Subject: walking cat for next autumn's range

Hello,

We supply a large toy retailer that sells under its own label. It wants a robot cat toy for children of three and up. The cat walks forward and backward on four legs, turns its head, wags its tail, sings and lights its eyes. It should answer to a press, to a stroke on the forehead and to sound. It also carries a toy fish of 8 g at its mouth, which a child can put there and take away with one hand.

We expect 100,000 a year. The retailer reopens the price every year, so we need 6.50 euros ex works in the first year and room to come down after that.

The shelf box leaves 190 mm of length, 120 mm of width and 190 mm of height. The cat may weigh 300 g at most. It should walk forward at 40 mm/s or more on smooth indoor floors, and turn its head at least 30 degrees to each side. It runs on one rechargeable 3.7 V lithium cell for an hour of play at an average of 1 W. It charges from the micro-B USB lead that we pack with it, whose grip is 8.5 by 10.6 mm.

Children will hold it while it walks, twist its head and bend its legs. None of that may break it. They should also be able to set it by hand with a paw raised or sitting. The retailer drops samples five times from 850 mm and pulls on legs, head and tail with 90 N. EN 71-1 and EN 62115 apply. It stays in dry rooms.

The factory is a toy moulder with hand assembly. Side-moving cores in a tool cost extra, so keep them rare. The line has screwdrivers, glue and hand presses, and nobody there can adjust a mechanism.

Kind regards

## Design

**What the legs must carry**

I plan for 250 g, or 2.45 N. With cranks of 2.5 mm throw, lifting the body takes 2.45 N × 2.5 mm = 6 mN m. A paw that scrubs the floor with 1.2 N, 62 mm below its hub, loads a crank pin 15 mm from that hub with 5 N, which adds 12 mN m. I estimate 13 mN m for head and tail, still to be tested. That makes 31 mN m, and I design for 40. The hard cases come from the child: a held leg, a twisted head, a 90 N pull and the drops.

**One motor for everything that moves**

A drive for each leg, the head and the tail means six motors. At 16.8 g each they weigh 101 g, a third of the permitted mass, and each needs a reducer and a driver. The price rules that out. One size 130 motor works four legs, head and tail, so these always move together.

The motor lies across the torso, parallel to the leg cranks, so spur gears suffice. It turns at 8,100 rpm at 0.25 A. A single worm stage of the same ratio needs a wheel of about 122 teeth, 61 mm across at module 0.5, and the torso is only about 59 mm high inside. Four spur stages give 30/8 × 30/10 × 30/10 × 36/10 = 121.5, or 67 crank turns a minute.

**A step from a crank and a slot**

A jointed knee would add pins and pieces to every leg. Instead each leg sits on a carrier. Its lower eye rides on the crank pin, and its stub slides up and down in a slot of the torso. The front carrier is 15 mm long, so it swings asin(2.5/15) = 9.6 degrees each way. The paw travels about 21 mm and lifts 5 mm. Opposed cranks make diagonal legs step together, so a turn gives two steps: 2 × 21 mm × 67/60 = 47 mm/s without slip.

The head is large and heavy, and I estimate the centre of mass only 6 mm behind the shoulders. With upright legs, the line between two diagonal paws would pass too far behind it. So the forelegs stand 11 degrees forward. The hind legs stand 10 degrees back, for a longer base. The treads sit 3 mm toward the inner edge of the forepaws and the outer edge of the hind paws. That brings the line closer to the centre of mass. The cat still leans on the returning forepaw, so the fore treads are hard acetal and glide, while the hind treads are soft TPE and drive.

**Letting go before something breaks**

The motor's figures give about 3.1 mN m per ampere. At its 0.9 A stall, that is 0.34 N m at the cranks before losses, and perhaps half of it after them. Half would load the last 10-tooth pinion with 19 N, or about 60 MPa, near the yield of acetal. A sprung clutch in the last stage therefore slips at 63 mN m. The tooth then carries 63/9 = 7 N, or about 23 MPa.

A slipping clutch lets 63/2.5 × 15 = 380 mN m reach a foreleg in mid-swing. The child's poses need a joint that holds more than this, yet yields to a hand. A spring of 29.4 N presses the leg's hub onto four dogs with 60-degree flanks: 29.4 N × tan(60° + 13° of friction) × 5 mm = 0.48 N m, or about 8 N at a forepaw. Near the ends of a swing the clutch pushes harder, and a held leg can jump out of its notch there. Two sets of notches give a walking and a posing position.

A link from the centre shaft rocks the neck. Its crank throw of 4.77 mm turns the head 35 degrees each way. The neck lever is a C-ring that jumps round its seat at about 70 mN m when a child twists the head, and ribs stop the neck at 40 degrees. The tail takes its wag from the rise and fall of the right rear carrier, through a similar ring.

**Plastic on plastic, and six-sided shafts**

At 67 rpm ball bearings earn nothing. Acetal and PA6 alternate through the gear train, except between the second and third gear, which are two copies of one acetal moulding. The reduction gears and idlers turn on 2 mm steel pins. The crankshafts are 15 mm lengths of 3 mm hexagon bar, pressed into seats 0.08 mm smaller. The hexagon carries the torque and times opposed cranks with no adjustment, which suits the line.

**Shells that open straight**

At 100,000 a year nearly everything is injection moulded. The shells are ABS, mostly 1.5 mm thick with 0.7 degrees of draft. Torso, collar, saddle and tail are split down the middle and each leg along its own seam, so their tools open without side cores. Only the ears and the hollow neck post need slides. One front carrier, one crank gear and one click cup serve both sides or both ends, which saves tools.

**Power, sound and the six wires to the head**

A 300 mAh pouch cell lies behind a belly cover with a captive screw. The charge board in the torso holds the USB socket, charger, motor bridge and amplifier. The main board stands in the head behind the visor. Six 0.8 mm wires pass through the 6.8 mm bore of the neck post, with a slack loop for the turn. A fork on the gearbox holds the leads clear of the cranks.

The nose works a switch through a soft spring. At its full 2.3 mm of travel the spring gives about 1.1 N/mm × 2.6 mm = 3 N. The nose stands only 1.9 mm proud, so the face takes the rest of a blow. Foil under the forehead feels a stroke and a microphone hears sound, both to be tested. A magnet behind the mouth holds the fish, and both magnets are closed in.

**Built from the left**

The gearbox is closed first, with its right cranks, charge board and left carriers. It goes into the left torso half with head, tail and speaker. Neck link and right carriers follow, the leads are plugged in, and the right half closes the torso. Glued trim hides the torso screws from children. Each leg then goes on from outside, with its spring, cup and screw passing through an opening that a cap covers. Those caps are glued, so the joints are not meant for service; the cell can be changed with a screwdriver.

**Check against the brief**

- Size: met, about 165 mm long, 105 mm wide and 165 mm high with the ears at full turn, within 190 by 120 by 190 mm.
- Mass: met by estimate, about 250 g of 300 g.
- Forward speed: 47 mm/s without slip; to be tested.
- Head: met, 35 degrees each way against 30.
- Running time: met at 1 W with a new cell, 1.11 Wh / 1 W = 1.1 h. Ageing by a tenth uses up the margin, so a lasting hour needs a larger cell. Walking and singing without a pause takes 0.45 A and lasts only 40 minutes.
- Fish: about 1.2 N of hold against 0.08 N of weight; to be tested. A straight pull of 1.2 N can tip the cat, so the magnet must be weaker.
- USB lead: met, the window is 9.1 by 13.5 mm for a grip of 8.5 by 10.6 mm.
- Hand posing: missed with a paw raised, to be tested for sitting. Each leg has a notch for it, but with a forepaw raised the cat can tip onto that paw. Its balance on three paws must change before release, so that the paw stays up at any crank angle. The model still lacks this change.
- Drops, pulls on the head, rough handling, EN 71-1 and EN 62115: to be tested.
- Pulls on tail and legs: missed. At the tail's tip, 90 N × 66 mm puts 88 MPa on its ABS root, twice the yield. Sideways at a paw, 90 N × 62 mm puts about 100 MPa on the PA6 journal, also above its yield. Both need thicker sections.
- Price: not costed; that must precede release. One motor, plain bores, shared pieces and few slides serve it.

Weak spots remain. Walking backward is slower, perhaps 30 mm/s. The leaning forelegs put the load on the rear edge of their treads, which will wear there first until the soles get a new angle. With both legs of one side in the posing notch, the cat tips onto that side. The foreleg notch needs a friction of about 0.16 to outlast the clutch in mid-swing, so grease must stay off it. There is no separate off switch.

design.py (build123d, millimetres) builds the pieces and their assembly, and ends with product, the parts list, where each made piece names the folder of its shop programs. Its other words: bodies: what moves as one, the first standing still; joins: how the copies of a body hold; joints: a tree, each at 0 in the pose drawn; stops: copies that meet at the end of a range; loops: pins that close a linkage; couples: gears, screws, belts and cables; springs: their two ends; cables: drawn only; order: each copy with the way it comes from, and how far; show: about six seconds of the product at work; along: threaded on before the wire is fixed; beside: lies by the product; yearly: how many are made in a year; spec: the ratings, loads, sizes and flows of such a product; drives: what moves each axis; tools: tool points with their payload; balances: it walks, flies, swims or balances. Part 1 of 3:

FILE: design.py
"""Robot cat toy: it walks on four crank-driven legs, turns its head, wags its tail, sings and lights its eyes."""

import math
from bisect import bisect
from functools import cache
from itertools import accumulate

from build123d import *

# The cat looks along -y and its left side is +x. Pairs of numbers on the torso, legs and gearbox are (y, z).

# ---- Mouldings and screws
WALL = 1.5
HEAD_WALL = 1.7
DRAFT = 0.7
SEAM_GAP = 0.05  # between glued faces
GROOVE_W, GROOVE_DEPTH = 0.5, 0.42
LIP_H = 1.2  # stepped joint of the head shells
SCREW_D, PILOT_D, SCREW_HOLE, SCREW_WELL = 2.3, 1.8, 2.5, 4.8  # pan-head tapping screws
SHORT_SCREW, LONG_SCREW = 6, 8
BOSS_D, SLIM_BOSS, TUBE_D, TUBE_FLOOR = 5, 4.7, 7.4, 1.5
GATE_POCKET = (2.6, 0.5)  # diameter and depth: the scar of a gate lies under the faces round it
TIP_ROOM = 1  # of a pilot hole beyond its screw
LEAD_IN = 0.4  # on what is put into something else
LONG_GRIP = LONG_SCREW - TUBE_FLOOR + TIP_ROOM
WASHER = (2.7, 8, 0.8)  # DIN 9021 M2.5: hole, diameter, thickness
MAGNET = (8, 3)  # diameter and thickness

# ---- Pose
HEAD_TURN = 35
CRANK_START = 24  # the left front crank points back, and so many degrees up
STANCE = {"fore": -11, "hind": 10}  # of the legs on their carriers, in the walking notch; minus is forward
POSE_NOTCH = {"fore": -26, "hind": -32}  # a second notch, from the first: paw up, and sitting
POSED = {"left fore": False, "right fore": True, "left hind": False, "right hind": True}

# ---- Head: z is the neck axis, y = 0 the seam. Rows: z, half width, front, back, fullness in front and behind
HEAD_AT, NECK_LEAN = (-30.7, 106), 30
HEAD = [(-36.1, 0, 0, 0, 0.05, 0.05), (-34.7, 13, 13.6, 10.8, 0.05, 0.05), (-30.6, 24.5, 25.4, 20.3, 0.045, 0.04),
        (-24.2, 33.7, 35.6, 28, 0.04, 0.03), (-16, 39.4, 43.2, 33.5, 0.02, 0.02), (-6.2, 41.4, 46.9, 37.3, -0.015, 0.02),
        (4.3, 40.7, 43.4, 39, -0.04, 0.02), (14.8, 38.4, 37.5, 38, -0.05, 0.02), (24.4, 34.1, 32.1, 34.4, -0.035, 0.02),
        (32.7, 28.1, 25.9, 28.3, -0.025, 0.02), (39, 20.1, 18.3, 20, -0.01, 0.02), (43.1, 10.5, 9.4, 10.3, 0, 0.01),
        (44.5, 0, 0, 0, 0, 0)]
HEAD_SCREWS = [(11, 36, -8), (22, -21, -20)]  # x, z, and y where boss and tube meet; each on both sides
MOUTH_LINE = [(0, -10.8), (4, -11.2), (8, -12.8), (12.5, -16.4), (17.5, -20.6), (23, -23.2), (29, -24), (36, -22.6), (42, -20.5)]
CHEEK_LINE = [(38, -0.2), (41, 2), (44, 4.5)]
BROW_LINE = [(0, 36.8), (4.5, 36.9), (9, 37.5), (13.5, 38.5)]
BROW_RIBS = [(4.4, 36.9), (13.3, 38.4)]
BROW_PANEL = (5.5, 0.25)  # sunk between each pair of ribs: how far before the seam it ends, and its depth
MOUTH_Z, MOUTH_W, MOUTH_RING, MIC_HOLE = -10.8, 0.65, 3.4, 2.2
FOIL_AT = (3, -10, 40.9)  # where its lead is soldered
# The magnet lies behind the mouth and holds the fish there. The microphone sits beside it, and a duct leads to it from the mouth's hole
MOUTH_SEAT_Y, MAGNET_AT, MIC_AT = -42.5, (0, -9), (-8.2, -9)  # y of both seats; x and z of each
MIC, MIC_DUCT, SEAT_LEDGE = (6, 2.7), 2, 0.7  # diameter and thickness; width
BOARD_Y, BOARD_T, BOARD_SCREW = -9, 1.2, (24, -8)
BOARD_OUTLINE = [(28, -12), (28, 11), (21.5, 21.5)]  # left half
LED_AT, HARNESS_PLUG, MIC_PLUG, FOIL_PLUG = (18, 17), (0, -8), (-14.5, -8), (14.5, -8)
LARGE_PLUG, SMALL_PLUG, FINE_PLUG, WIRE_D = (2, 6), (1, 4.3), (1.25, 4.2), 0.8  # JST PH, JST SH, Molex PicoBlade: pitch and height
# Visor: half outlines on the face, from the brow round to the nose; their edges fan out from one point behind
VISOR_FOCUS = (0, 30, 20)
FRAME_EDGE = [(0, -28, 30.7), (8, -26.3, 31.3), (15.5, -22, 32.2), (21.8, -17, 32), (27, -13.3, 29.8), (31.3, -11.3, 25),
              (35, -11, 18.5), (37.4, -12, 10.5), (38.3, -15, 3), (37, -20, -2), (33.5, -26.5, -3.7), (27, -33.5, -2.1),
              (19.5, -38, 1.1), (12.5, -40, 5), (6.3, -40.5, 8.2), (0, -41, 9.5)]
LENS_EDGE = [(0, -30, 28.5), (8, -28, 28.9), (15.5, -24, 29.8), (21.5, -20, 29.4), (26, -17, 27.4), (30, -15.5, 23.3),
             (33.2, -15, 17.5), (35, -17, 10.5), (35, -20, 5), (33, -24.5, 1.6), (29.3, -30, 0.7), (24, -34, 2.1),
             (17.5, -37.5, 4.9), (11, -39, 7.9), (5.5, -39.6, 10.2), (0, -40, 11.2)]
FRAME_LAYER, LENS_LAYER, MASK_LAYER = (-0.65, 0.5), (-1.7, -0.7), (-5.3, -3.9)  # heights over the face's skin
MASK_POSTS, MASK_POST_D = [(8, 31.6, 21), (13, 3.8, 33.5)], 2.2  # they nest the mask: x, z and height of the tip, each on both sides
DIFFUSER_T, DIFFUSER_BACK = 1.2, 13  # thickness, and where its rear edge is cut off
EYE_AT, EYE_FACING = (19.3, -23.8, 15.9), (0.52, -0.74, 0.43)
EYE_RADII, EYE_BARS, EYE_FIRST, EYE_STEP, EYE_BAR = (4.1, 7.7), 6, 1, 28, 17  # an arc of lit bars; angles in degrees
BRIDGE_HOLE, BRIDGE_NOTCH, MASK_RELIEF = (18.3, 4.6), (6.6, 13.4, 23.6), 0.3  # z and diameter; width and the z of each notch's end
EYE_PANEL = [(6.6, 12.2), (14, 9.2), (24, 4.8), (29.5, 5.5), (31, 12), (29, 20), (24.5, 25), (16, 26.6), (6.6, 25.2)]
NOSE_EDGE = [(0, 7.7), (2.5, 7.6), (5, 7.2), (6.7, 6.7), (7.3, 5.9), (6.9, 5), (5.3, 3.3), (3.4, 1.5), (1.4, -0.1), (0, -0.6)]
# The nose works its switch through a soft spring, with 4 N at most: under a blow it sinks in, and the face takes the rest
NOSE_Z, NOSE_PROUD, NOSE_TRAVEL = 3.8, 1.9, 2.3
NOSE_SPRING = dict(wire=0.4, outer=3.2, coils=9, free=9, fitted=8.5)
SWITCH, SWITCH_TRAVEL = (6, 3.5, 13, 3.4), 0.25  # tactile switch: square, body, overall height, actuator
# Ear: z runs from the head's centre to the tip. Rows: z, inner and outer edge, front, back
EAR_LEAN = 44
EAR = [(65, 0.2, 0.2, 2.2, 2.2), (64, -2.3, 2.7, -0.2, 4.6), (61.2, -4.6, 5.3, -1.8, 7.4), (56.3, -7, 8.6, -2.6, 11),
       (50, -9.3, 12.3, -3, 15), (42, -11.8, 16.6, -3.1, 19), (34, -13.8, 20.6, -3.1, 22.5), (26, -15, 23.6, -3.1, 25)]
EAR_HOLLOW = [(1.8, 58.6), (4.6, 56.6), (8.4, 49.5), (13, 40.5), (15, 33), (7, 30), (-2.6, 36), (-2.2, 44), (-1.1, 51), (-0.2, 56.6)]
EAR_MARK = [(1.4, 41), (1.8, 46.5), (3.6, 49.8), (6, 47), (8.4, 39.5)]
EAR_STEP = (-7.6, 47.4)  # corner of the raised patch on its inner edge
EAR_LAND = 0.65  # the feather edge at the back of its foot is cut off
EAR_TONGUE, EAR_BARB = (3.5, 8, 38, 1.3), 2.2  # middle, width, lower end, thickness

# ---- Neck, in the head's frame. The collar is two halves with a seam on x = 0
COLLAR = [(-30, 26.4, 29, 27, 0.05, 0.05), (-37, 27.4, 31.8, 31.5, 0.065, 0.09), (-44, 27.9, 33.8, 35.5, 0.065, 0.115),
          (-51, 28, 35, 39, 0.065, 0.12), (-58, 28.1, 36, 41, 0.065, 0.12)]
COLLAR_TOP, COLLAR_DISH, COLLAR_FALL = -31.3, (25.3, 22.3, 1.9), 20  # dish: radius at the rim and at the hole, depth; the top falls outward by this angle
COLLAR_HEM = [(-44, 42), (-32, 49.3), (-26.5, 52.5), (-21.7, 56.5), (-17.5, 62.2), (-14, 69),
              (-10, 76), (-4.5, 80.2), (2, 81.3), (8, 79.8), (12.3, 75.5)]
COLLAR_NAPE = [(20.4, 77), (24.4, 84), (26, 96)]
DISH_AT = (0, -1)
COLLAR_SCREW, COLLAR_SCREW_X = (-20.5, 65.3), 21.5
COLLAR_GATE = (24.7, -33, 1.9)  # a pocket in the seam face of the rim: y, z and diameter
COLLAR_PEG = (2.4, 3.5)  # of the left half, opposite the screw: diameter, and depth in the torso
POST_D, POST_BORE, POST_HEX, POST_FLANGE, FLANGE_T = 11, 6.8, 11, 16, 1.3
NECK_BEARING, HEAD_SHELF, POST_FOOT = (-41.5, -38.2), (-28.8, -27.2), -53
# Neck lever and tail lever are C-rings, snapped on over a bead. Their two ridges jump out of the grooves at 0.07 N m, and the mouth
# then stays 2.5 narrower than the seat. The neck turns on until a lug meets ribs of the torso
NECK_LEVER, NECK_LEVER_Z, BALL_D, BALL_STUD = 9.5, -49.2, 4.4, 2.4
LEVER_SEAT, LEVER_RING, LEVER_WRAP, LEVER_RIDGE = 9.6, (12.6, 3.8), 300, (0.4, 30)  # ring: diameter and height; ridge: depth and lean of its flanks
LEVER_BEAD = (11, 1.5)  # diameter, and length with its lead-in
STOP_LUG, STOP_Z, NECK_STOP = (6, 11.5), (-45.2, -42.4), 40  # width and reach; its heights; degrees each way

# ---- Torso. Rows: y, half width, bottom, top, fullness below and above
TORSO = [(-33.4, 0, 49, 49, 0.03, 0.03), (-29.8, 14.2, 35.5, 61, 0.04, 0.04), (-21.3, 22.8, 24.6, 67, 0.06, 0.05),
         (-8, 25.4, 20.6, 74.6, 0.08, 0.06), (8, 25.4, 19.8, 80.8, 0.09, 0.07), (24, 24.9, 21, 83, 0.09, 0.075),
         (40, 24.3, 25, 82.6, 0.09, 0.08), (52.8, 22.6, 31.6, 79.8, 0.08, 0.08), (62.2, 15.2, 41, 73.2, 0.06, 0.06),
         (66.5, 0, 57.5, 57.5, 0.04, 0.04)]
SHOULDER, HIP = (-2, 63.5), (44, 52)
PAD_X, GUIDE_X, SHOULDER_PAD, PAD_R = 26.3, 17.6, (-4.5, 11), 9
TORSO_SCREWS = [(-17, 41), (36.5, 76.2), (56.5, 42.2)]  # the glued chest plate and saddle hide them, and keep a child out
DIMPLE = (17, 32, 6.5)  # in each flank: y, z, radius
GRILLE_AT, GRILLE_TILT = (-37.2, 46.3), 16
GRILLE_D, GRILLE_CROWN, RING_D, RING_DEPTH = 26.6, 2, 30.4, 11
GRILLE_SLOTS, SLOT_PITCH, SLOT_W = (17.4, 15, 10.4), 3.6, 1.4  # lengths from the middle outward
SPEAKER = (23, 4.6)  # diameter and depth
CHEST_FOCUS = (0, 6, 44)
BAND_EDGE = [(0, -32.8, 54), (10, -31, 55), (17, -26.5, 57.5), (21.5, -22, 59), (23.8, -20.2, 56.3), (25.2, -19, 51),
             (25.1, -19, 45.8), (23.5, -22.6, 42.2), (19.3, -26.9, 39.3), (14.5, -28.6, 35.4), (8.5, -28.4, 31.6), (0, -28, 29.9)]
PLATE_EDGE = [(0, -33, 50), (13, -30.5, 51.5), (19.5, -25, 55.5), (22.4, -20, 59.8), (24, -17, 59), (25.8, -15, 53),
              (26.2, -14, 45), (25.3, -13.8, 38.6), (23.5, -19.5, 36.4), (19.8, -23.6, 33.2), (12.5, -25.6, 29.3), (0, -25.8, 27.5)]
PLATE_LAYER, BAND_LAYER, SADDLE_LAYER, SADDLE_RIDGE = (SEAM_GAP, 1.35), (SEAM_GAP, 1), (SEAM_GAP, 1.2), 1.9
SADDLE_HEM = [(27, 94), (25.2, 84), (22.2, 79), (20.8, 73), (21.7, 66), (23.3, 58), (24, 50), (25.7, 41), (29.8, 32.5), (30, 25), (28, 16)]
SADDLE_CREASE = [(16, 80.5), (24, 79), (30, 76.8), (34.3, 72.3), (33, 66), (28.5, 59), (27, 50), (29, 41), (35, 33), (42, 27), (47, 16)]
BELLY_Z, BELLY_END, BELLY_SCREW, BELLY_LINE = 26.6, 27, -19.5, (16, -14)  # the line across the cover: length and y
BELLY_FLOOR, BELLY_HOOK, PLUG_WAY = 1.5, (0, 7), 8.6  # under the screw's head; x of the hook; half the gap in the bay's rear wall
COVER_SCREW, RETAINER = (2.5, 5.1, 1.8, 2.2), (2.1, 5.5, 0.4)  # captive screw: thread, length, waist, length of thread; its washer
CELL, CELL_AT, CELL_PAD = (20, 32, 6), (2.2, 27.35), (14, 24, 0.7)  # 602030 pouch cell with its protection board; a foam pad gives it room to swell
# The USB window takes a micro-B grip of 8.5 x 10.6 and shows the charge lamp
USB_AT, USB_WINDOW, LAMP_SLIT = 51, (8.1, 1, 11.5), 2  # window: right and left of the seam, and high

# ---- Legs, about their hubs. Rows: z, inner and outer side, front, back, fullness inside and outside
SPLAY, FORE_X, HIND_X = 6, 34, 33.5  # each leg is two shells; their seam runs down its front and back
FORE = [(13.3, 32.6, 32.6, 0.5, 0.5, 0.04, 0.04), (10.5, 29.5, 37.6, -7.8, 8.8, 0.05, 0.05), (3, 28.7, 41, -13, 13.4, 0.07, 0.07),
        (-7, 28.8, 42.5, -13.2, 11.3, 0.06, 0.07), (-17, 29.8, 42.6, -12.8, 5, 0.04, 0.05), (-27, 30.4, 43.3, -15.3, 1.2, 0.04, 0.04),
        (-37, 30, 45.7, -19, -0.4, 0.04, 0.04), (-46, 29.2, 48.6, -23.4, 0, 0.05, 0.04), (-53, 28.4, 51.3, -27.2, 1, 0.06, 0.06),
        (-58, 28.2, 52.2, -27.8, 2, 0.07, 0.07), (-64, 28.9, 51.8, -26.2, 2.8, 0.08, 0.08)]
HIND = [(17.6, 31.6, 31.6, -3.5, -3.5, 0.03, 0.03), (13.7, 28.2, 36, -13.8, 7, 0.04, 0.03), (5, 27.5, 41, -20.2, 13, 0.06, 0.04),
        (-5, 27.4, 44.3, -22.2, 14.7, 0.06, 0.04), (-15, 27.6, 45.6, -17.3, 13.2, 0.05, 0.04), (-23.5, 28.2, 44.8, -8.8, 10.8, 0.04, 0.03),
        (-29.5, 29, 44, -5.4, 9.3, 0.03, 0.03), (-35.5, 28.6, 46.5, -10.2, 8.8, 0.03, 0.03), (-42, 28, 48.6, -15, 9.6, 0.04, 0.04),
        (-47, 28, 48.9, -15.8, 9.9, 0.05, 0.05), (-53, 28.9, 47.3, -14, 9, 0.06, 0.06)]
# The treads lie at the inner edge of a forepaw and the outer edge of a hind paw, which brings each diagonal close to the centre of mass
SOLE_PAD, PAD_CROWN, PAD_OFFSET = (11, 12, 2.2), 70, 3  # width, length and thickness; radius along its length; how far it lies beside its stem
PAD_STEM, PAD_HEAD = (3, 7), (9, 1.6)
# The hind pads are soft and drive. The fore pads are hard and glide, since a forepaw drags while the cat walks backward
FORE_PAD_PLAY, FORE_PAD_EDGE = 0.1, 0.6  # on each side in its slot; radius round the tread
FORE_PAD_TOP = WALL + 2 * FORE_PAD_PLAY + PAD_HEAD[1]
# sole: y and z at the pad's stem; band: height and lean of the bevel round the paw; tread: 1 is outward
LEGS = {"fore": dict(rows=FORE, x=FORE_X, hub=SHOULDER, sole=(-9, -62.1), sole_tilt=6, band=(5, 12), tread=-1,
                     screws=[(-17.5, -52.3), (-3.5, -55.1), (-2, -13.4)], barrel=21, guide=15,
                     cap_d=20.8, cap_x=41.6, cap_tilt=12, bar=-8, cap_tail=(-6.3, -18.6)),
        "hind": dict(rows=HIND, x=HIND_X, hub=HIP, sole=(-5, -48.7), sole_tilt=0, band=(4, 20), tread=1,
                     screws=[(-9, -40.8), (3.6, -41.5), (-11.5, -6)], barrel=19, guide=11.5,
                     cap_d=23.4, cap_x=42.9, cap_tilt=18, bar=25, cap_tail=None)}
FORE_RING, FORE_PANEL = ((-18, -24.6), (5, -21.4)), [(-22, -27.6), (-8.5, -29.6), (-10.5, -43.2), (-28, -43.6)]
HEEL_LINE = [(12, -32), (7.4, -33), (7, -38), (7.6, -46), (7, -52)]
CAP_LAYER, CAP_DISC, CAP_BAR = (SEAM_GAP, 1.35), 13.2, (8, 2.2)
CAP_SEAT, CAP_KEY = (7.3, -6), (-2.4, -7)  # radius and height of the cone's small end; the nose that keys it
# Click joint of each leg: a spring wedges the leg's hub onto four dogs of the carrier, without play. It holds 0.48 N m, more than the
# 0.38 that the clutch lets through, and gives way to 8 N of a hand at the paw. No choice of notches lets two paws meet
HUB_X, HUB_T, STUB_D, STUB_CORE, STUB_SHOULDER = 26.7, 2.5, 11.6, 5.2, 14.6
JOURNAL_D, SLEEVE, HUB_LIFT = 8.2, (10.9, 7.2), 1  # the leg's sleeve on the journal: diameter and length; how far it can lift
CLICK_DOGS, CLICK_DOG = 4, (0.5, 0.7, 60)  # width of the tip, height, slope of the flanks
CLICK_LIFT = CLICK_DOG[1] + 0.02
CLICK_CUP = (14, 1.2, 1.7)  # diameter and thickness of the brim that seats the spring; floor under the screw
CLICK_SPRING = dict(wire=1.1, outer=13.6, coils=2, free=15.1, fitted=7.2)  # 30 N

# ---- Tail. Rows: y, z, radius
# It is two halves with a seam on x = 0. Their root is the pivot, and its flange is caught behind the torso's wall
TAIL_ROOT, TAIL_RISE, TAIL_WALL = (65, 67.5), 28, 1.4
TAIL = [(63.7, 66.8, 5.6), (71.3, 71.2, 5.8), (77.8, 79, 6.3), (81.5, 91, 6.7), (81.8, 105, 6.7), (78, 119.5, 6.5), (70, 133.6, 6.3)]
TAIL_RINGS = [((70, 82.5), (86, 74.5)), ((72, 91.5), (92, 89.5)), ((72, 104.6), (92, 106.2)), ((68, 117.5), (87, 125))]
TAIL_BEARING, TAIL_BORE, TAIL_FLANGE, TAIL_LEVER_Z = (-4, 1), 6.6, 12.4, -7.5  # heights along the root
TAIL_SPINDLE, TAIL_FORK = (4, -18.2), (-16.5, 2.4, 7.2)  # diameter and end; the fork on the gearbox that it runs in: height, thickness, width
# The lever's pin carries a ball-shaped roller in a slot of the right rear carrier, whose rise and fall wags the tail 9 degrees each way
TAIL_LEVER, TAIL_BALL_Z, ROLLER, ROLLER_FLOOR, ROLLER_TRAVEL = 14.7, -25.8, (6.4, 4), 17.2, 1.4  # roller: diameter and length; travel: each way
TAIL_ARM = (5.3, 8.3, 2.6, 4)  # radius of its inner face at the ring and at the pin, thickness, width

# ---- Gearbox, all of it. Heights are along x.
MESH_IN = 0.08  # the axles stand closer by the play that the tooth forces take up
MODULE, BACKLASH, SHIFT = 0.5, 0.1, 0.35  # four stages give 121.5 : 1, or 67 strides a minute
PINION_TEETH, WHEEL_TEETH, STEP_TEETH, CLUTCH_TEETH, CRANK_TEETH, IDLER_TEETH = 8, 30, 10, 36, 28, (32, 44)
THROW = 2.5  # of the leg cranks
CENTRE_GEAR, TRAIN_WAYS = (23.3, 64.2), (-75, -141.5, -42, 174)  # directions from each gear to the one that drives it
PLATE = (4.5, 6)
WALK_PLANE, FIRST_PLANE, THIRD_PLANE, SECOND_PLANE = (6.3, 8.8), (9.1, 11.3), (12.2, 14), (14.7, 16.5)
IDLER_FACE, STEP_PINION, END_FLOAT = 8.6, 2.9, 0.15  # gears that cross stay 0.2 apart with all their floats taken up
COVER, COVER_TOP = (9.2, 10.7), (16.9, 18.4)
GEAR_PIN, LONG_PIN, SHORT_PIN, PIN_BOSS, PIN_ROOM = 2, 12, 8, 3.6, 0.14
SHAFT_HEX, CRANKSHAFT_L, PRESS, HEX_PRESS = 3, 15, 0.05, 0.08  # the bar is drawn to h9, so its seats are 0.055 to 0.08 tight
HUB_D, HUB_END, CRANK_D, CRANK_PIN_D, CRANK_X, CARRIER = 6.2, 0.5, 10.4, 4.8, 8.8, (11.9, 14.3)
CASE_SCREWS, CASE_DOWELS = [(4.1, 39.7), (9, 67.4), (51.8, 49)], [(36, 33.6), (1.6, 59)]
LUG_WALL = 1.2
LUG_ROOTS, LUG_HOLES = [(-2, 48.7), (34, 66), (48, 44)], (5.25, 5.15, 4.9)  # where the lugs for the torso screws leave the case; the rear one locates it
MOTOR, MOTOR_BOSS, MOTOR_BELL, MOTOR_TAG = (20, 15, 25), (6, 1.6), (10, 2), (4, 1.7)  # size 130: width, flats and length of the can; its two ends
MOTOR_X, MOTOR_SHAFT = 5, 6.5  # its front face, and how far the shaft stands out
CLUTCH_SPRING = dict(wire=0.6, outer=6.4, coils=2, free=7, fitted=4)
CLUTCH_DOGS, CLUTCH_R = 6, 5  # sloped dogs that ride over when the legs are held
CLUTCH_HUB, CLUTCH_CAP = 5, (9, 7.4, 1.4)  # the cap: its flange, its journal, and its floor under the screw
NECK_ARM, NECK_LINK, NECK_CRANK_GRIP = (6.05, 8.55), (8.7, 11.3), 7.2
SUNK_HEAD = (4.4, 0.1)  # of the gearbox's countersunk screws: diameter, and depth under the cover's face
CHARGER_X, CHARGER_T, CHARGER_SCREWS = -1.3, 1, [(32.6, 38), (42, 66.5)]
CHARGER_OUTLINE = [(25.7, 24.9), (32, 24.9), (38.5, 27.2), (38.5, 46.3), (61.6, 46.3), (61.6, 55.7), (49, 55.7), (45.5, 62), (45.5, 70),
                   (29.3, 70), (29.3, 34.3), (25.7, 34.3)]
CELL_PLUG, MOTOR_PLUG, SUPPLY_PLUG, SIGNAL_PLUG, SPEAKER_PLUG = (26.7, 29.6), (31.8, 44.6), (32.6, 51.3), (33.6, 58.4), (35, 65.6)
WIRE_CLIP, CLIP_GAP, CLIP_TIP = (17, 54.2), 1.7, -4.4  # a fork that grips the leads of the head and the speaker in two rows

# ---- Fish
FISH_AT, FISH_T, FISH_BEVEL = (-68, 109, 132), 10, 2  # x, y and heading on the floor
FISH_OVALS = [((-6, 0), 26, 14, 0), ((21.5, 6), 11.5, 7.5, 30), ((21.5, -6), 11.5, 7.5, -30)]
FISH_LINES = [[(-21, 9), (-17.6, 0), (-21, -9)], [(-13.5, 4.2), (-8.5, 3.4), (-7, 0), (-8.5, -3.4), (-13.5, -4.2)],
              [(17, 3.5), (27, 9)], [(17, -3.5), (27, -9)]]
FISH_EYE, FISH_DOTS, FISH_DOWEL = (-24.5, 5.4), (-11.4, 1.4), (6, 6)


# ---------------------------------------------------------------- Curves and plain solids

SIDE = Plane.YZ  # sketches in (y, z), heights along +x
OTHER_SIDE = Plane(origin=(0, 0, 0), x_dir=(0, -1, 0), z_dir=(-1, 0, 0))
FRONT = Plane.XZ  # sketches in (x, z), heights along -y
NECK = Plane(Location((0, *HEAD_AT), (NECK_LEAN, 0, 0)))
CHEST = Plane(Location((0, *GRILLE_AT), (90 + GRILLE_TILT, 0, 0)))
RUMP = Plane(Location((0, *TAIL_ROOT), (TAIL_RISE - 90, 0, 0)))
EAR_PLACE = Rot(0, EAR_LEAN, 0)


def slope(degrees):
    return math.tan(math.radians(degrees))


def polar(centre, radius, degrees):
    return centre[0] + radius * math.cos(math.radians(degrees)), centre[1] + radius * math.sin(math.radians(degrees))


def heading(a, b):
    return math.degrees(math.atan2(b[1] - a[1], b[0] - a[0]))


def both_sides(half):
    """A whole outline from its half, which begins and ends on x = 0."""
    return [*half, *((-p[0], *p[1:]) for p in half[-2:0:-1])]


def eased(values, level=(False, False)):
    """A cubic curve through the values, as a function of their number. A level end has no slope."""
    m = [0.0] * len(values)
    for _ in range(25):
        m[0] = 0 if level[0] else (3 * (values[1] - values[0]) - m[1]) / 2
        for i in range(1, len(m) - 1):
            m[i] = (3 * (values[i + 1] - values[i - 1]) - m[i - 1] - m[i + 1]) / 4
        m[-1] = 0 if level[1] else (3 * (values[-1] - values[-2]) - m[-2]) / 2

    def at(place):
        i = min(int(place), len(m) - 2)
        t = place - i
        return (1 + 2 * t) * (1 - t) ** 2 * values[i] + t * (1 - t) ** 2 * m[i] + t * t * (3 - 2 * t) * values[i + 1] + t * t * (t - 1) * m[i + 1]
    return at


def shifted(points, by, closed=False):
    """The points moved sideways, to the right of their direction."""
    n = len(points)
    near = [(points[i - 1], points[(i + 1) % n]) if closed else (points[max(i - 1, 0)], points[min(i + 1, n - 1)]) for i in range(n)]
    return [polar(p, by, heading(a, b) - 90) for p, (a, b) in zip(points, near)]


def spline(points, z=0.0, closed=False, spacing=None):
    chords = [*(spacing or points), *((spacing or points)[:1] if closed else ())]
    return Edge.make_spline([Vector(*p, z) for p in points], periodic=closed,
                            parameters=[0, *accumulate(math.dist(a, b) for a, b in zip(chords, chords[1:]))])


def loop(points, grow=0.0):
    """Outline maker: a smooth closed curve through clockwise points."""
    return lambda more, z: Wire([spline(shifted(points, -grow - more, True), z, True, points)])


def hemmed(curve, corners, grow=0.0):
    """Outline maker: a smooth curve, closed by straight lines through the corners; anticlockwise."""
    def make(more, z):
        moved = shifted(curve, grow + more)
        rest = [Vector(*p, z) for p in (moved[-1], *(shifted([curve[-1], *corners, curve[0]], grow + more)[1:-1]), moved[0])]
        return Wire([spline(moved, z, spacing=curve), *(Edge.make_line(a, b) for a, b in zip(rest, rest[1:]))])
    return make


def belt(circles, grow=0.0):
    """Outline maker: a band drawn tight round circles (centre, radius), listed anticlockwise."""
    def make(more, z):
        ways = [heading(a, b) - math.degrees(math.acos((ra - rb) / math.dist(a, b))) for (a, ra), (b, rb) in zip(circles, circles[1:] + circles[:1])]
        edges = []
        for i, (centre, radius) in enumerate(circles):
            after, r = circles[(i + 1) % len(circles)], radius + grow + more
            start, end = ways[i - 1], ways[i - 1] + (ways[i] - ways[i - 1]) % 360
            edges.append(Edge.make_three_point_arc(*(Vector(*polar(centre, r, a), z) for a in (start, (start + end) / 2, end))))
            edges.append(Edge.make_line((*polar(centre, r, end), z), (*polar(after[0], after[1] + grow + more, end), z)))
        return Wire(edges)
    return make


def oblong(centre, w, h):
    """Outline maker: a rectangle."""
    return lambda more, z: Wire.make_polygon([(centre[0] + i * (w / 2 + more), centre[1] + j * (h / 2 + more), z)
                                              for i, j in ((-1, -1), (1, -1), (1, 1), (-1, 1))])


def regular(flats, sides):
    """Outline maker: a regular polygon with a corner on the x axis."""
    return lambda more, z: Wire.make_polygon([(*polar((0, 0), (flats / 2 + more) / math.cos(math.pi / sides), k * 360 / sides), z)
                                              for k in range(sides)])


def prism(outline, tip, root, plane=Plane.XY, draft=DRAFT):
    """The outline at height tip, growing by the draft toward root."""
    first = outline(0, tip)
    if not draft:
        return Solid.extrude(Face(first), (0, 0, root - tip)).moved(plane.location)
    return Solid.make_loft([first, outline(abs(root - tip) * slope(draft), root)], ruled=True).moved(plane.location)


def peg(at, tip, root, d, plane=Plane.XY, draft=DRAFT):
    """A round peg or hole of diameter d at height tip, growing by the draft toward root."""
    length, base = abs(root - tip), Plane(origin=(*at, tip), x_dir=(1, 0, 0), z_dir=(0, 0, root - tip))
    return (Solid.make_cone(d / 2, d / 2 + length * slope(draft), length,
                            base) if draft else Solid.make_cylinder(d / 2, length, base)).moved(plane.location)


def bore(at, start, end, d, plane=Plane.XY):
    return peg(at, start, end, d, plane, 0)


def spigot(at, tip, root, d, plane=Plane.XY, draft=DRAFT, lead=LEAD_IN):
    """A peg with a lead-in at its tip."""
    neck = tip + math.copysign(lead, root - tip)
    return joined(peg(at, tip, neck, d - 2 * lead * slope(40), plane, 40), peg(at, neck, root, d, plane, draft))


def eye_hole(at, mouth, end, d):
    """A plain hole with a lead-in at its mouth."""
    return joined(bore(at, mouth, end, d), peg(at, mouth + math.copysign(LEAD_IN, end - mouth), mouth, d, draft=40))


def pilot(at, mouth, end, plane=Plane.XY):
    """The cored hole for a tapping screw; it has its size 3 mm under the mouth."""
    return peg(at, end, mouth, PILOT_D - 2 * (abs(end - mouth) - 3) * slope(0.6), plane, 0.6)


def block(x, y, z):
    return Solid.make_box(x[1] - x[0], y[1] - y[0], z[1] - z[0], Plane(origin=(x[0], y[0], z[0])))


def stroke(points, width=GROOVE_W):
    """A narrow band along a smooth curve."""
    left, right = shifted(points, -width / 2), shifted(points, width / 2)
    return Face(Wire([spline(right, spacing=points), Edge.make_line(right[-1], left[-1]),
                      spline(left[::-1], spacing=points[::-1]), Edge.make_line(left[0], right[0])]))


def raised(faces, start, end, plane=Plane.XY):
    """Flat shapes, joined and drawn straight out from height start to end."""
    return Compound([Solid.extrude(f.moved(Pos(0, 0, start)), (0, 0, end - start)).moved(plane.location) for f in (Sketch() + faces).faces()])


def fan(half, focus, grow=0.0):
    """All that lies behind and in front of an outline on a skin, as seen from a focus inside the body."""
    focus = Vector(focus)
    points = [Vector(p) for p in both_sides(half)]
    wider = [p + (p - focus).cross(b - a).normalized() * grow for a, p, b in zip(points[-1:] + points, points, points[1:] + points[:1])]
    seen = lambda some, depth: [((q := focus + (p - focus) * (depth / (focus.Y - p.Y))).X, q.Z) for p in some]
    return Solid.make_loft([Wire([spline(seen(wider, depth), depth - focus.Y, True, seen(points, 50))]) for depth in (10, 85)],
                           ruled=True).moved(FRONT.location)


def one(shape):
    """The solids of a result, as one shape."""
    return Compound([s for part in (shape if isinstance(shape, list) else [shape]) for s in part.solids()])


def common(a, b):
    return one(a.intersect(b))


def less(a, *tools):
    return one(a.cut(*tools))


def joined(a, *more):
    return one(a.fuse(*more))


# ---------------------------------------------------------------- Sculpted skins

def sections(rows, ends, seam, points=32):
    """Rings of points through rows (s, u0, u, u1, v0, v, v1, fullness on the v0 side and on the v1 side); an end marked True closes to a dome."""
    middles = [eased([r[k] for r in rows], ends) for k in (0, 2, 5, 7, 8)]
    reaches = [eased([abs(r[k] - r[mid]) for r in rows]) for k, mid in ((1, 2), (3, 2), (4, 5), (6, 5))]
    first, last, count = 0.14 * ends[0], len(rows) - 1 - 0.14 * ends[1], 2 * len(rows)
    rings = []
    for i in range(count):
        s, u, v, k0, k1, u0, u1, v0, v1 = (f(first + (last - first) * i / (count - 1)) for f in middles + reaches)
        fine = []
        for j in range(361):
            c, n = math.cos(a := math.radians(seam + j)), math.sin(a)
            full = 1 + (k1 if n > 0 else k0) * (2 * c * n) ** 2
            fine.append((u + (u1 if c > 0 else u0) * c * full, v + (v1 if n > 0 else v0) * n * full))
        run = [0, *accumulate(math.dist(a, b) for a, b in zip(fine, fine[1:]))]
        spots = [(bisect(run, d := run[-1] * j / points) - 1, d) for j in range(points)]
        rings.append([(s, *(a + (b - a) * (d - run[j]) / (run[j + 1] - run[j]) for a, b in zip(fine[j], fine[j + 1]))) for j, d in spots])
    return rings


def lofted(rings, ends, offset):
    """The solid through rings of points, with its skin moved outward by offset."""
    rings, n = [[Vector(p) for p in ring] for ring in rings], len(rings[0])
    across = lambda ring: ring[n // 2:] + ring[:n // 2]
    padded = [across(rings[0]) if ends[0] else rings[0], *rings, across(rings[-1]) if ends[1] else rings[-1]]
    middle = lambda ring: sum(ring, Vector()) / n

    def normal(i, j):
        before, ring, after = padded[i:i + 3]
        way = (after[j] - ring[j]).normalized() if after is not ring else Vector()
        way += (ring[j] - before[j]).normalized() if before is not ring else Vector()
        return way.cross(ring[(j + 1) % n] - ring[j - 1]).normalized()

    waist = len(rings) // 2
    outward = math.copysign(offset, normal(waist, 0).dot(rings[waist][0] - middle(rings[waist])) * offset)
    moved = [[p + normal(i, j) * outward for j, p in enumerate(ring)] for i, ring in enumerate(rings)]
    for i in (0, -1):
        flat = (rings[i][0] - rings[i][n // 2]).cross(rings[i][n // 4] - rings[i][-n // 4]).normalized()
        moved[i] = [p - flat * (p - middle(moved[i])).dot(flat) for p in moved[i]]
    return Solid.make_loft([Wire([Edge.make_spline(ring, periodic=True, parameters=list(range(n + 1)))]) for ring in moved])


def about_neck(rows, ends, offset, seam):
    rings = sections([(z, -w, 0, w, -front, 0, back, k0, k1) for z, w, front, back, k0, k1 in rows], ends, seam)
    return lofted([[(x, y, z) for z, x, y in ring] for ring in rings], ends, offset)


@cache
def head(offset=0.0, rear=False):
    return about_neck(HEAD, (True, True), offset, -90 if rear else 90)


@cache
def collar(offset=0.0):
    return about_neck(COLLAR, (False, False), offset, 180).moved(NECK.location)


@cache
def torso(offset=0.0, chest=False):
    rings = sections([(y, -w, 0, w, low, (low + top) / 2, top, k0, k1) for y, w, low, top, k0, k1 in TORSO], (True, True), 90 if chest else 180)
    return lofted([[(x, y, z) for y, x, z in ring] for ring in rings], (True, True), offset)


def leg_seam(kind, z):
    """Where the two shells of a leg meet: x at height z."""
    return LEGS[kind]["x"] - z * slope(SPLAY)


@cache
def leg(kind, offset=0.0, outer=True):
    rows = [(z, front, (front + back) / 2, back, x0, x0 if x0 == x1 else leg_seam(kind, z), x1, k0, k1)
            for z, x0, x1, front, back, k0, k1 in LEGS[kind]["rows"]]
    return lofted([[(x, y, z) for z, y, x in ring] for ring in sections(rows, (True, False), -90 if outer else 90, 24)], (True, False), offset)


@cache
def ear(offset=0.0):
    rows = [(z, x0, (x0 + x1) / 2, x1, front, max(front + 0.01, min(2, back)) if x0 != x1 else front, back, 0.1 * (x0 != x1), -0.02)
            for z, x0, x1, front, back in EAR]
    return lofted([[(x, y, z) for z, x, y in ring] for ring in sections(rows, (True, False), 90)], (True, False), offset)


@cache
def tail(offset=0.0):
    y, z, r = (eased([row[k] for row in TAIL]) for k in range(3))
    last, spine = len(TAIL) - 1, []
    for k in range(2 * last + 1):
        t = k / 2
        spine.append(((y(t), z(t)), heading((y(max(t - 0.01, 0)), z(max(t - 0.01, 0))), (y(min(t + 0.01, last)), z(min(t + 0.01, last)))), r(t)))
    end, way, radius = spine[-1]
    spine += [(polar(end, radius * math.sin(math.radians(a)), way), way, radius * math.cos(math.radians(a))) for a in (22, 44, 64, 82)]
    turns = [k * math.pi / 8 for k in range(16)]
    return lofted([[(-r * math.cos(a), *polar(centre, r * math.sin(a), way + 90)) for a in turns] for centre, way, r in spine], (False, True), offset)


# ---------------------------------------------------------------- Layout of the drive

def spacing(a, b):
    return MODULE * (a + b) / 2 - MESH_IN


def between(a, b, reach, side):
    """The point at that reach from both a and b."""
    return polar(a, reach, heading(a, b) + side * math.degrees(math.acos(math.dist(a, b) / 2 / reach)))


def meshed(centre, count, phase, other, other_count):
    """The angle of a tooth of the other gear, when this one has a tooth at phase."""
    way = heading(centre, other)
    return way + 180 + 180 / other_count - (phase - way) * count / other_count


def nearest(angle, wanted, count):
    """The tooth of a gear that lies nearest the wanted angle."""
    return wanted + (angle - wanted + 180 / count) % (360 / count) - 180 / count


CRANKS = {kind: (size["hub"][0], size["hub"][1] - math.sqrt(size["guide"] ** 2 - THROW ** 2)) for kind, size in LEGS.items()}
IDLERS = [between(CRANKS["fore"], CENTRE_GEAR, spacing(CRANK_TEETH, IDLER_TEETH[0]), -1),
          between(CENTRE_GEAR, CRANKS["hind"], spacing(CRANK_TEETH, IDLER_TEETH[1]), 1)]
THIRD_GEAR = polar(CENTRE_GEAR, spacing(CLUTCH_TEETH, STEP_TEETH), TRAIN_WAYS[0])
SECOND_GEAR = polar(THIRD_GEAR, spacing(WHEEL_TEETH, STEP_TEETH), TRAIN_WAYS[1])
FIRST_GEAR = polar(SECOND_GEAR, spacing(WHEEL_TEETH, STEP_TEETH), TRAIN_WAYS[2])
MOTOR_AT = polar(FIRST_GEAR, spacing(WHEEL_TEETH, PINION_TEETH), TRAIN_WAYS[3])

HEAD_PLACE = NECK.location * Rot(0, 0, HEAD_TURN)
neck_ball = lambda turn: NECK.from_local_coords((*polar((0, 0), NECK_LEVER, 180 + turn), NECK_LEVER_Z))
NECK_BALL = neck_ball(HEAD_TURN)
FAR, NEAR = (math.dist(CENTRE_GEAR, (ball.Y, ball.Z)) for ball in (NECK_BALL, neck_ball(-HEAD_TURN)))
NECK_LINK_L, NECK_THROW = (FAR + NEAR) / 2, (FAR - NEAR) / 2  # the head swings as far to the right as it stands to the left
CENTRE_ANGLE = heading(CENTRE_GEAR, (NECK_BALL.Y, NECK_BALL.Z))
NECK_PIN = polar(CENTRE_GEAR, NECK_THROW, CENTRE_ANGLE)

# The left rear crank is opposed to the left front one, and the right cranks to the left ones.
FRONT_IDLER_ANGLE = meshed(CRANKS["fore"], CRANK_TEETH, CRANK_START, IDLERS[0], IDLER_TEETH[0])
CENTRE_TOOTH = meshed(IDLERS[0], IDLER_TEETH[0], FRONT_IDLER_ANGLE, CENTRE_GEAR, CRANK_TEETH)
REAR_IDLER_ANGLE = meshed(CENTRE_GEAR, CRANK_TEETH, CENTRE_TOOTH, IDLERS[1], IDLER_TEETH[1])
REAR_CRANK_TOOTH = meshed(IDLERS[1], IDLER_TEETH[1], REAR_IDLER_ANGLE, CRANKS["hind"], CRANK_TEETH)
CRANK_ANGLES = {"fore": CRANK_START, "hind": nearest(REAR_CRANK_TOOTH, CRANK_START + 180, CRANK_TEETH)}
THIRD_ANGLE = meshed(CENTRE_GEAR, CLUTCH_TEETH, CENTRE_ANGLE, THIRD_GEAR, STEP_TEETH)
SECOND_ANGLE = meshed(THIRD_GEAR, WHEEL_TEETH, THIRD_ANGLE, SECOND_GEAR, STEP_TEETH)
FIRST_ANGLE = meshed(SECOND_GEAR, WHEEL_TEETH, SECOND_ANGLE, FIRST_GEAR, STEP_TEETH)
MOTOR_ANGLE = meshed(FIRST_GEAR, WHEEL_TEETH, FIRST_ANGLE, MOTOR_AT, PINION_TEETH)


def stride(name):
    """For one leg as it stands: its crank pin, its hub, and the lean of its carrier."""
    side, kind = name.split()
    pin = polar(CRANKS[kind], THROW, CRANK_ANGLES[kind] + 180 * (side == "right"))
    lean = math.asin((pin[0] - CRANKS[kind][0]) / LEGS[kind]["guide"])
    return pin, (CRANKS[kind][0], pin[1] + LEGS[kind]["guide"] * math.cos(lean)), math.degrees(lean)


CLICKED = {name: POSE_NOTCH[name.split()[1]] * posed for name, posed in POSED.items()}
LEG_POSE = {name: stride(name)[2] + STANCE[name.split()[1]] + CLICKED[name] for name in POSED}


def lever_angle(hub, lean=0.0):
    """Where the tail lever points, about the tail's axis, with the right rear carrier at that hub and lean."""
    at = RUMP.to_local_coords(Vector(0, *hub))
    return 180 - math.degrees(math.asin((at.Y - (TAIL_BALL_Z - at.Z) * slope(lean)) / TAIL_LEVER))


TAIL_ARM_ANGLE = lever_angle((HIP[0], CRANKS["hind"][1] + LEGS["hind"]["guide"]))  # half way up, the tail stands upright
TAIL_PLACE = RUMP.location * Rot(0, 0, lever_angle(*stride("right hind")[1:]) - TAIL_ARM_ANGLE)
ROLLER_PIN = Plane(origin=(*polar((0, 0), TAIL_LEVER, TAIL_ARM_ANGLE), TAIL_BALL_Z), x_dir=(0, 0, 1), z_dir=(-1, 0, 0))
ROLLER_PLACE = TAIL_PLACE * ROLLER_PIN.location


def room(count):
    """The radius that a gear needs in the case."""
    return MODULE * (count / 2 + 1) + 0.4


CASE_ROOM = [(CRANKS["fore"], room(CRANK_TEETH)), (FIRST_GEAR, room(WHEEL_TEETH)), (CRANKS["hind"], room(CRANK_TEETH)), (CASE_SCREWS[2], 1.4),
             (IDLERS[1], room(IDLER_TEETH[1])), (CENTRE_GEAR, room(CLUTCH_TEETH)), (CASE_SCREWS[1], 1.4)]
BULGE_ROOM = [(FIRST_GEAR, room(WHEEL_TEETH) - 0.1), (THIRD_GEAR, room(WHEEL_TEETH) - 0.1), (CENTRE_GEAR, room(CLUTCH_TEETH)),
              (IDLERS[0], PIN_BOSS / 2 + 1.2), (SECOND_GEAR, room(WHEEL_TEETH) - 0.1)]


# ---------------------------------------------------------------- Head

def mirrored(points):
    return [(side * p[0], *p[1:]) for p in points for side in (1, -1)]


def across(half):
    """A whole line from its half, which begins on x = 0."""
    return [(-x, z) for x, z in half[:0:-1]] + half


def visor_window(grow=0.0):
    """The opening in the face, half way between the two edges of the frame."""
    return fan([tuple((a + b) / 2 for a, b in zip(p, q)) for p, q in zip(FRAME_EDGE, LENS_EDGE)], VISOR_FOCUS, grow)


def layer(skin, heights, outline):
    """What lies between two heights over a skin, inside an outline."""
    return less(common(skin(heights[1]), outline), skin(heights[0]))


def nose_outline(grow=0.0):
    return loop(both_sides(NOSE_EDGE), grow)


def head_seams(reach):
    """The lines of the mouth and cheeks, which run on from the face to the back of the head. They widen from the seam, for the draft."""
    lines = [across(MOUTH_LINE), CHEEK_LINE, [(-x, z) for x, z in CHEEK_LINE]]
    return [Solid.make_loft([stroke(line, width).outer_wire().moved(Pos(0, 0, z)) for width, z in ((0.25, -reach / 100), (MOUTH_W, reach))],
                            ruled=True).moved(FRONT.location) for line in lines]


def neck_key(grow=0.0):
    return prism(regular(POST_HEX + 0.15 + 2 * grow, 6), -40, -25, draft=0)


def neck_socket(way, rear):
    """The shelf that sits between the neck post's flanges, on two webs, and the hexagon that keys the post."""
    shelf = prism(oblong((0, sum(HEAD_SHELF) / 2), POST_FLANGE + 4, HEAD_SHELF[1] - HEAD_SHELF[0] - 0.2), 0, 45 * way, FRONT)
    webs = [prism(oblong((side * (POST_FLANGE / 2 + 1.2), HEAD_SHELF[0] - 4), 1.2, 9), 0, 45 * way, FRONT) for side in (1, -1)]
    return common(joined(shelf, *webs), head(-0.6, rear)), neck_key()

def make_face_shell():
    ring = lambda d: Face(Wire.make_circle(d / 2)).moved(Pos(0, MOUTH_Z))
    mouth = raised([stroke(across(MOUTH_LINE), MOUTH_W + 0.04), stroke([(0, MOUTH_Z), (0, 0)], 0.7), ring(MOUTH_RING)], 19.5, 52, FRONT)
    brow = raised([stroke(across(BROW_LINE), 0.35), *(stroke([(x, z - 0.1), (x, 48)]) for x, z in mirrored(BROW_RIBS))], -1, 52, FRONT)
    (x0, z0), (x1, z1) = BROW_RIBS
    panels = raised([Face(Wire.make_polygon([(side * x0, z0), (side * x1, z1), (side * x1, 48), (side * x0, 48)])) for side in (1, -1)],
                    BROW_PANEL[0], 52, FRONT)
    shelf, key = neck_socket(1, False)
    seats = [(MAGNET_AT, MAGNET[0]), (MIC_AT, MIC[0])]
    duct = prism(oblong((MIC_AT[0] / 2, MIC_AT[1]), -MIC_AT[0], MIC_DUCT), 46, 30, FRONT)
    with BuildPart() as face:
        add(head())
        split(bisect_by=FRONT)
        add(head(-HEAD_WALL), mode=Mode.SUBTRACT)
        add(common(head(-HEAD_WALL / 2), block((-60, 60), (-LIP_H - 0.1, 1), (-60, 60))), mode=Mode.SUBTRACT)
        inside = [*(peg((x, z), -y, 50, BOSS_D, FRONT) for x, z, y in mirrored(HEAD_SCREWS)),
                  *(peg(at, -BOARD_Y, 50, SLIM_BOSS, FRONT, 0.55) for at in mirrored([BOARD_SCREW])),
                  *(spigot((x, z), tip, 50, MASK_POST_D, FRONT) for x, z, tip in mirrored(MASK_POSTS)),
                  *(peg(at, -MOUTH_SEAT_Y - MAGNET[1], 50, d + 2.2, FRONT) for at, d in seats)]
        add(common(joined(*inside), head(-HEAD_WALL + 0.4)))
        add(shelf)
        add([*(pilot((x, z), -y, -y + LONG_GRIP, FRONT) for x, z, y in mirrored(HEAD_SCREWS)),
             *(pilot(at, -BOARD_Y, 9 - BOARD_Y, FRONT) for at in mirrored([BOARD_SCREW])),
             *(peg(at, -MOUTH_SEAT_Y, 30, d + 0.06, FRONT) for at, d in seats), key],
            mode=Mode.SUBTRACT)
        add(common(joined(duct, *(peg(at, 47, 30, d - 2 * SEAT_LEDGE, FRONT) for at, d in seats)), head(-HEAD_WALL - 0.1)), mode=Mode.SUBTRACT)
        add(less(fan(FRAME_EDGE, VISOR_FOCUS, 0.1), head(FRAME_LAYER[0] - SEAM_GAP)), mode=Mode.SUBTRACT)
        add([visor_window(), prism(nose_outline(0.1), 38, 52, FRONT), bore((0, MOUTH_Z), 35, 52, MIC_HOLE, FRONT)], mode=Mode.SUBTRACT)
        for lines in (mouth, brow, Compound(head_seams(20))):
            add(less(lines, head(-GROOVE_DEPTH)), mode=Mode.SUBTRACT)
        add(less(panels, head(-BROW_PANEL[1])), mode=Mode.SUBTRACT)
    return face.part


def head_wells(grow=0.0):
    return [peg((x, z), -y - TUBE_FLOOR + grow, -45, SCREW_WELL + 2 * grow, FRONT) for x, z, y in mirrored(HEAD_SCREWS)]


def ear_notches(grow=0.0):
    middle, width, low, thick = EAR_TONGUE
    notch = block((middle - width / 2 - 0.2 - grow, middle + width / 2 + 0.2 + grow), (-3, thick + 0.2 + grow), (low - 2, 50)).moved(EAR_PLACE)
    return [notch, notch.mirror(Plane.YZ)]


def make_head_back():
    shelf, key = neck_socket(-1, True)
    prop = [prism(oblong((0, NOSE_Z), *size), -BOARD_Y - BOARD_T - 0.3, -45, FRONT, 0.55) for size in ((7, 1.2), (1.2, 7))]  # backs the board behind the switch
    with BuildPart() as back:
        add(head(0.0, True))
        split(bisect_by=FRONT, keep=Keep.BOTTOM)
        add(common(head(-HEAD_WALL / 2 - 0.05, True), block((-60, 60), (-LIP_H, 1), (-60, 60))))
        add(head(-HEAD_WALL, True), mode=Mode.SUBTRACT)
        add(common(Compound([peg((x, z), -y, -45, TUBE_D, FRONT) for x, z, y in mirrored(HEAD_SCREWS)]), head(-HEAD_WALL + 0.4, True)))
        add(common(joined(*prop), head(-HEAD_WALL + 0.4, True)))
        add(shelf)
        add([*head_wells(), *(bore((x, z), -y + 1, -y - 3, SCREW_HOLE, FRONT) for x, z, y in mirrored(HEAD_SCREWS)), key, *ear_notches(),
             block((-POST_FLANGE / 2 - 2.2, POST_FLANGE / 2 + 2.2), (-3, 0), (-40, -25))], mode=Mode.SUBTRACT)
        add(less(Compound(head_seams(-20)), block((-31, 31), (-1, 50), (-40, 0)), head(-GROOVE_DEPTH, True)), mode=Mode.SUBTRACT)
    return back.part


def make_visor_frame():
    with BuildPart() as frame:
        add(layer(head, FRAME_LAYER, fan(FRAME_EDGE, VISOR_FOCUS)))
        add(fan(LENS_EDGE, VISOR_FOCUS), mode=Mode.SUBTRACT)
        chamfer(frame.faces().sort_by(SortBy.AREA)[-1].inner_wires()[0].edges(), 0.7)
    return frame.part


def make_visor_lens():
    with BuildPart() as lens:
        add(layer(head, LENS_LAYER, visor_window(-0.25)))
        split(bisect_by=Plane.XY.offset(lens.part.bounding_box().min.Z + GATE_POCKET[1]))  # flats for the gate, under the frame
    return lens.part


def on_eye(radius, degrees):
    """A point of the left eye's arc, seen along the neck's y."""
    facing = Vector(EYE_FACING).normalized()
    across = Vector(0, math.sin(math.radians(22)), math.cos(math.radians(22))).cross(facing).normalized()
    u, v = polar((0, 0), radius, degrees)
    p = Vector(EYE_AT) + across * u + facing.cross(across) * v
    return p.X, p.Z


def eye_bars(shrink=0.0):
    inner, outer = EYE_RADII[0] + shrink, EYE_RADII[1] - shrink
    corners = ((inner, -1), (outer, -1), (outer, 1), (inner, 1))
    return [Face(Wire.make_polygon([on_eye(r, EYE_FIRST + k * EYE_STEP + side * (EYE_BAR / 2 - math.degrees(shrink / r))) for r, side in corners]))
            for k in range(EYE_BARS)]


def make_eye_mask():
    slots, (width, low, high) = raised(eye_bars(), 5, 50, FRONT), BRIDGE_NOTCH
    panel = raised([Face(Wire([spline(EYE_PANEL), Edge.make_line(EYE_PANEL[-1], EYE_PANEL[0])]))], 5, 50, FRONT)
    relief = joined(panel, panel.mirror(Plane.YZ), bore((0, BRIDGE_HOLE[0]), 10, 50, BRIDGE_HOLE[1], FRONT),
                    *(block((-width / 2, width / 2), (-50, -10), z) for z in ((low - 1.8, low), (high, high + 3.6))))
    with BuildPart() as mask:
        add(layer(head, (MASK_LAYER[0], -HEAD_WALL - SEAM_GAP), visor_window(0.6)))
        add(less(visor_window(-0.9), head(MASK_LAYER[1])), mode=Mode.SUBTRACT)
        add(less(common(relief, visor_window(-1.5)), head(MASK_LAYER[1] - MASK_RELIEF)), mode=Mode.SUBTRACT)
        add([slots, slots.mirror(Plane.YZ)], mode=Mode.SUBTRACT)
    return mask.part


def diffuser_outline():
    return loop([on_eye(r, a) for r, a in ((9.6, 170), (9.6, 135), (9.6, 100), (9.6, 65), (9.6, 30), (9.6, -5), (4, -40), (4, 210))])


@cache
def make_left_diffuser():
    top = MASK_LAYER[0] - SEAM_GAP
    with BuildPart() as diffuser:
        add(layer(head, (top - DIFFUSER_T, top), prism(diffuser_outline(), 35, DIFFUSER_BACK, FRONT)))
        add(layer(head, (top - DIFFUSER_T / 2, MASK_LAYER[1] - MASK_RELIEF + 0.1), raised(eye_bars(0.08), 5, 50, FRONT)))
    return diffuser.part


def other_hand(piece):
    with BuildPart() as other:
        add(piece.mirror(Plane.YZ))
    return other.part


def make_right_diffuser():
    return other_hand(make_left_diffuser())


def make_nose():
    arc = [polar((0, NOSE_Z), 2.2, a) for a in range(125, 416, 29)]
    seat, end = SWITCH[2] - BOARD_Y + NOSE_SPRING["fitted"], SWITCH[1] - BOARD_Y + NOSE_TRAVEL
    with BuildPart() as nose:
        add(layer(head, (-HEAD_WALL - 0.9, NOSE_PROUD), prism(nose_outline(-0.1), 48, 35, FRONT)))
        fillet(nose.faces().sort_by(Axis.Y)[0].edges(), 0.6)
        add(layer(head, (-HEAD_WALL - 1, -HEAD_WALL - SEAM_GAP), prism(nose_outline(0.7), 48, 32, FRONT)))
        add(common(peg((0, NOSE_Z), end, 50, 5.9, FRONT, 0.55), head(-1.0)))
        add([peg((0, NOSE_Z), seat, end - 1, SWITCH[3] + 0.15, FRONT, 0.55), peg((0, NOSE_Z), 43.3, seat - 1, 2.1, FRONT, 0.55)], mode=Mode.SUBTRACT)
        add(less(raised([stroke(arc, 0.7), stroke([(0, NOSE_Z), (0, NOSE_Z + 2.8)], 0.7)], 35, 55, FRONT), head(NOSE_PROUD - 0.3)),
            mode=Mode.SUBTRACT)
    return nose.part


def make_nose_spring():
    return coil(NOSE_SPRING)


def under_ear(offset):
    return head(offset).moved(EAR_PLACE.inverse())


def ear_recess(reach=6):
    return prism(loop(EAR_HOLLOW), 0, reach, FRONT, 14)


@cache
def make_left_ear():
    middle, width, low, thick = EAR_TONGUE
    foot = less(ear(), under_ear(SEAM_GAP)).faces().sort_by(Axis.Z)[0].outer_wire()
    rim = sorted(((p.X - EAR_LAND, p.Y - EAR_LAND) for p in foot.positions([k / 30 for k in range(30)])), key=lambda p: -heading((middle, 6), p))
    with BuildPart() as horn:
        add(common(ear(), prism(loop(rim), EAR[0][0] + 1, EAR[-1][0] - 1)))
        add(common(ear(0.35), prism(oblong((EAR_STEP[0] - 5, 0), 10, 14), EAR_STEP[1], 30)))
        add(less(ear(-WALL), prism(oblong((0, thick - 9.9), 70, 20), 36, 70)), mode=Mode.SUBTRACT)
        add(under_ear(SEAM_GAP), mode=Mode.SUBTRACT)
        add(prism(oblong((middle, thick / 2 - 0.5), width, thick + 1), low, 45))
        add(ear_recess(), mode=Mode.SUBTRACT)
        add(common(block((middle - width / 2 + 0.3, middle + width / 2 - 0.3), (-EAR_BARB, 0.5), (low, 45)), under_ear(-HEAD_WALL - 0.1)))
    return horn.part


def make_right_ear():
    return other_hand(make_left_ear())


@cache
def make_left_ear_insert():
    with BuildPart() as insert:
        add(prism(loop(EAR_HOLLOW, -0.1), 1.05, SEAM_GAP, FRONT))
        add([under_ear(0.2), raised([stroke(EAR_MARK, 0.4)], 0.8, 2, FRONT)], mode=Mode.SUBTRACT)
    return insert.part


def make_right_ear_insert():
    return other_hand(make_left_ear_insert())


def make_touch_foil():
    """Self-adhesive copper foil under the forehead."""
    with BuildPart() as foil:
        add(layer(head, (-HEAD_WALL - 0.17, -HEAD_WALL - 0.02), block((-6, 6), (-17, -3), (30, 50))))
    return foil.part


def bare_board(outline, holes, thickness):
    with BuildPart() as board:
        with BuildSketch() as blank:
            Polygon(*outline, align=None)
            fillet(blank.vertices(), 1)
            with Locations(*holes):
                Circle(SCREW_HOLE / 2, mode=Mode.SUBTRACT)
        extrude(amount=thickness)
    return board.part


def make_main_board():
    return bare_board([*BOARD_OUTLINE, *((-x, z) for x, z in BOARD_OUTLINE[::-1])], mirrored([BOARD_SCREW]), BOARD_T)


def make_charge_board():
    """Its parts face the cat's right, so its x runs against y."""
    return bare_board([(-y, z) for y, z in CHARGER_OUTLINE[::-1]], [(-y, z) for y, z in CHARGER_SCREWS], CHARGER_T)


def flange(d, low, high):
    """A round flange whose faces lean from y = 0, for the draft."""
    lean = d / 2 * slope(DRAFT)
    wedge = Wire.make_polygon([(0, low), (d / 2 + 1, low + lean), (d / 2 + 1, high - lean),
                               (0, high), (-d / 2 - 1, high - lean), (-d / 2 - 1, low + lean)])
    return common(bore((0, 0), low - 1, high + 1, d), raised([Face(wedge)], -d, d, SIDE))


POST_TOP = HEAD_SHELF[1] + FLANGE_T


def post_bore(reach=0.0):
    return peg((0, 0), POST_FOOT - 1, POST_TOP + 1 + reach, POST_BORE)


def ring_span(z):
    return z - LEVER_RING[1] / 2, z + LEVER_RING[1] / 2


def lever_ridges(low, high, grow=0.0):
    depth, lean = LEVER_RIDGE
    tip, rise = LEVER_SEAT / 2 - depth - grow, depth + 0.8
    sections = [Face(Wire.make_polygon([(0, way * tip), *((side * rise / slope(lean), way * (tip + rise)) for side in (1, -1))])) for way in (1, -1)]
    return raised(sections, low, high)


def lever_seat(z):
    """The grooved seat of a lever's ring at that height, with the bead under it."""
    (low, high), (bead, length) = ring_span(z), LEVER_BEAD
    foot = low - 0.1 - length
    nose = peg((0, 0), foot, low, LEVER_SEAT - 0.2, draft=32)
    return less(joined(bore((0, 0), low - 0.5, high + 0.5, LEVER_SEAT), common(flange(bead, foot - 1, low - 0.1), nose)),
                lever_ridges(foot - 1, high + 0.06, 0.03))


def lever_ring(z):
    """A C-ring with its mouth toward +x."""
    low, high = ring_span(z)
    mouth = Face(Wire.make_polygon([(0, 0), polar((0, 0), 20, LEVER_WRAP / 2 - 180), polar((0, 0), 20, 180 - LEVER_WRAP / 2)]))
    return joined(less(bore((0, 0), low, high, LEVER_RING[0]), bore((0, 0), low - 1, high + 1, LEVER_SEAT + 0.06), raised([mouth], low - 1, high + 1)),
                  lever_ridges(low, high))
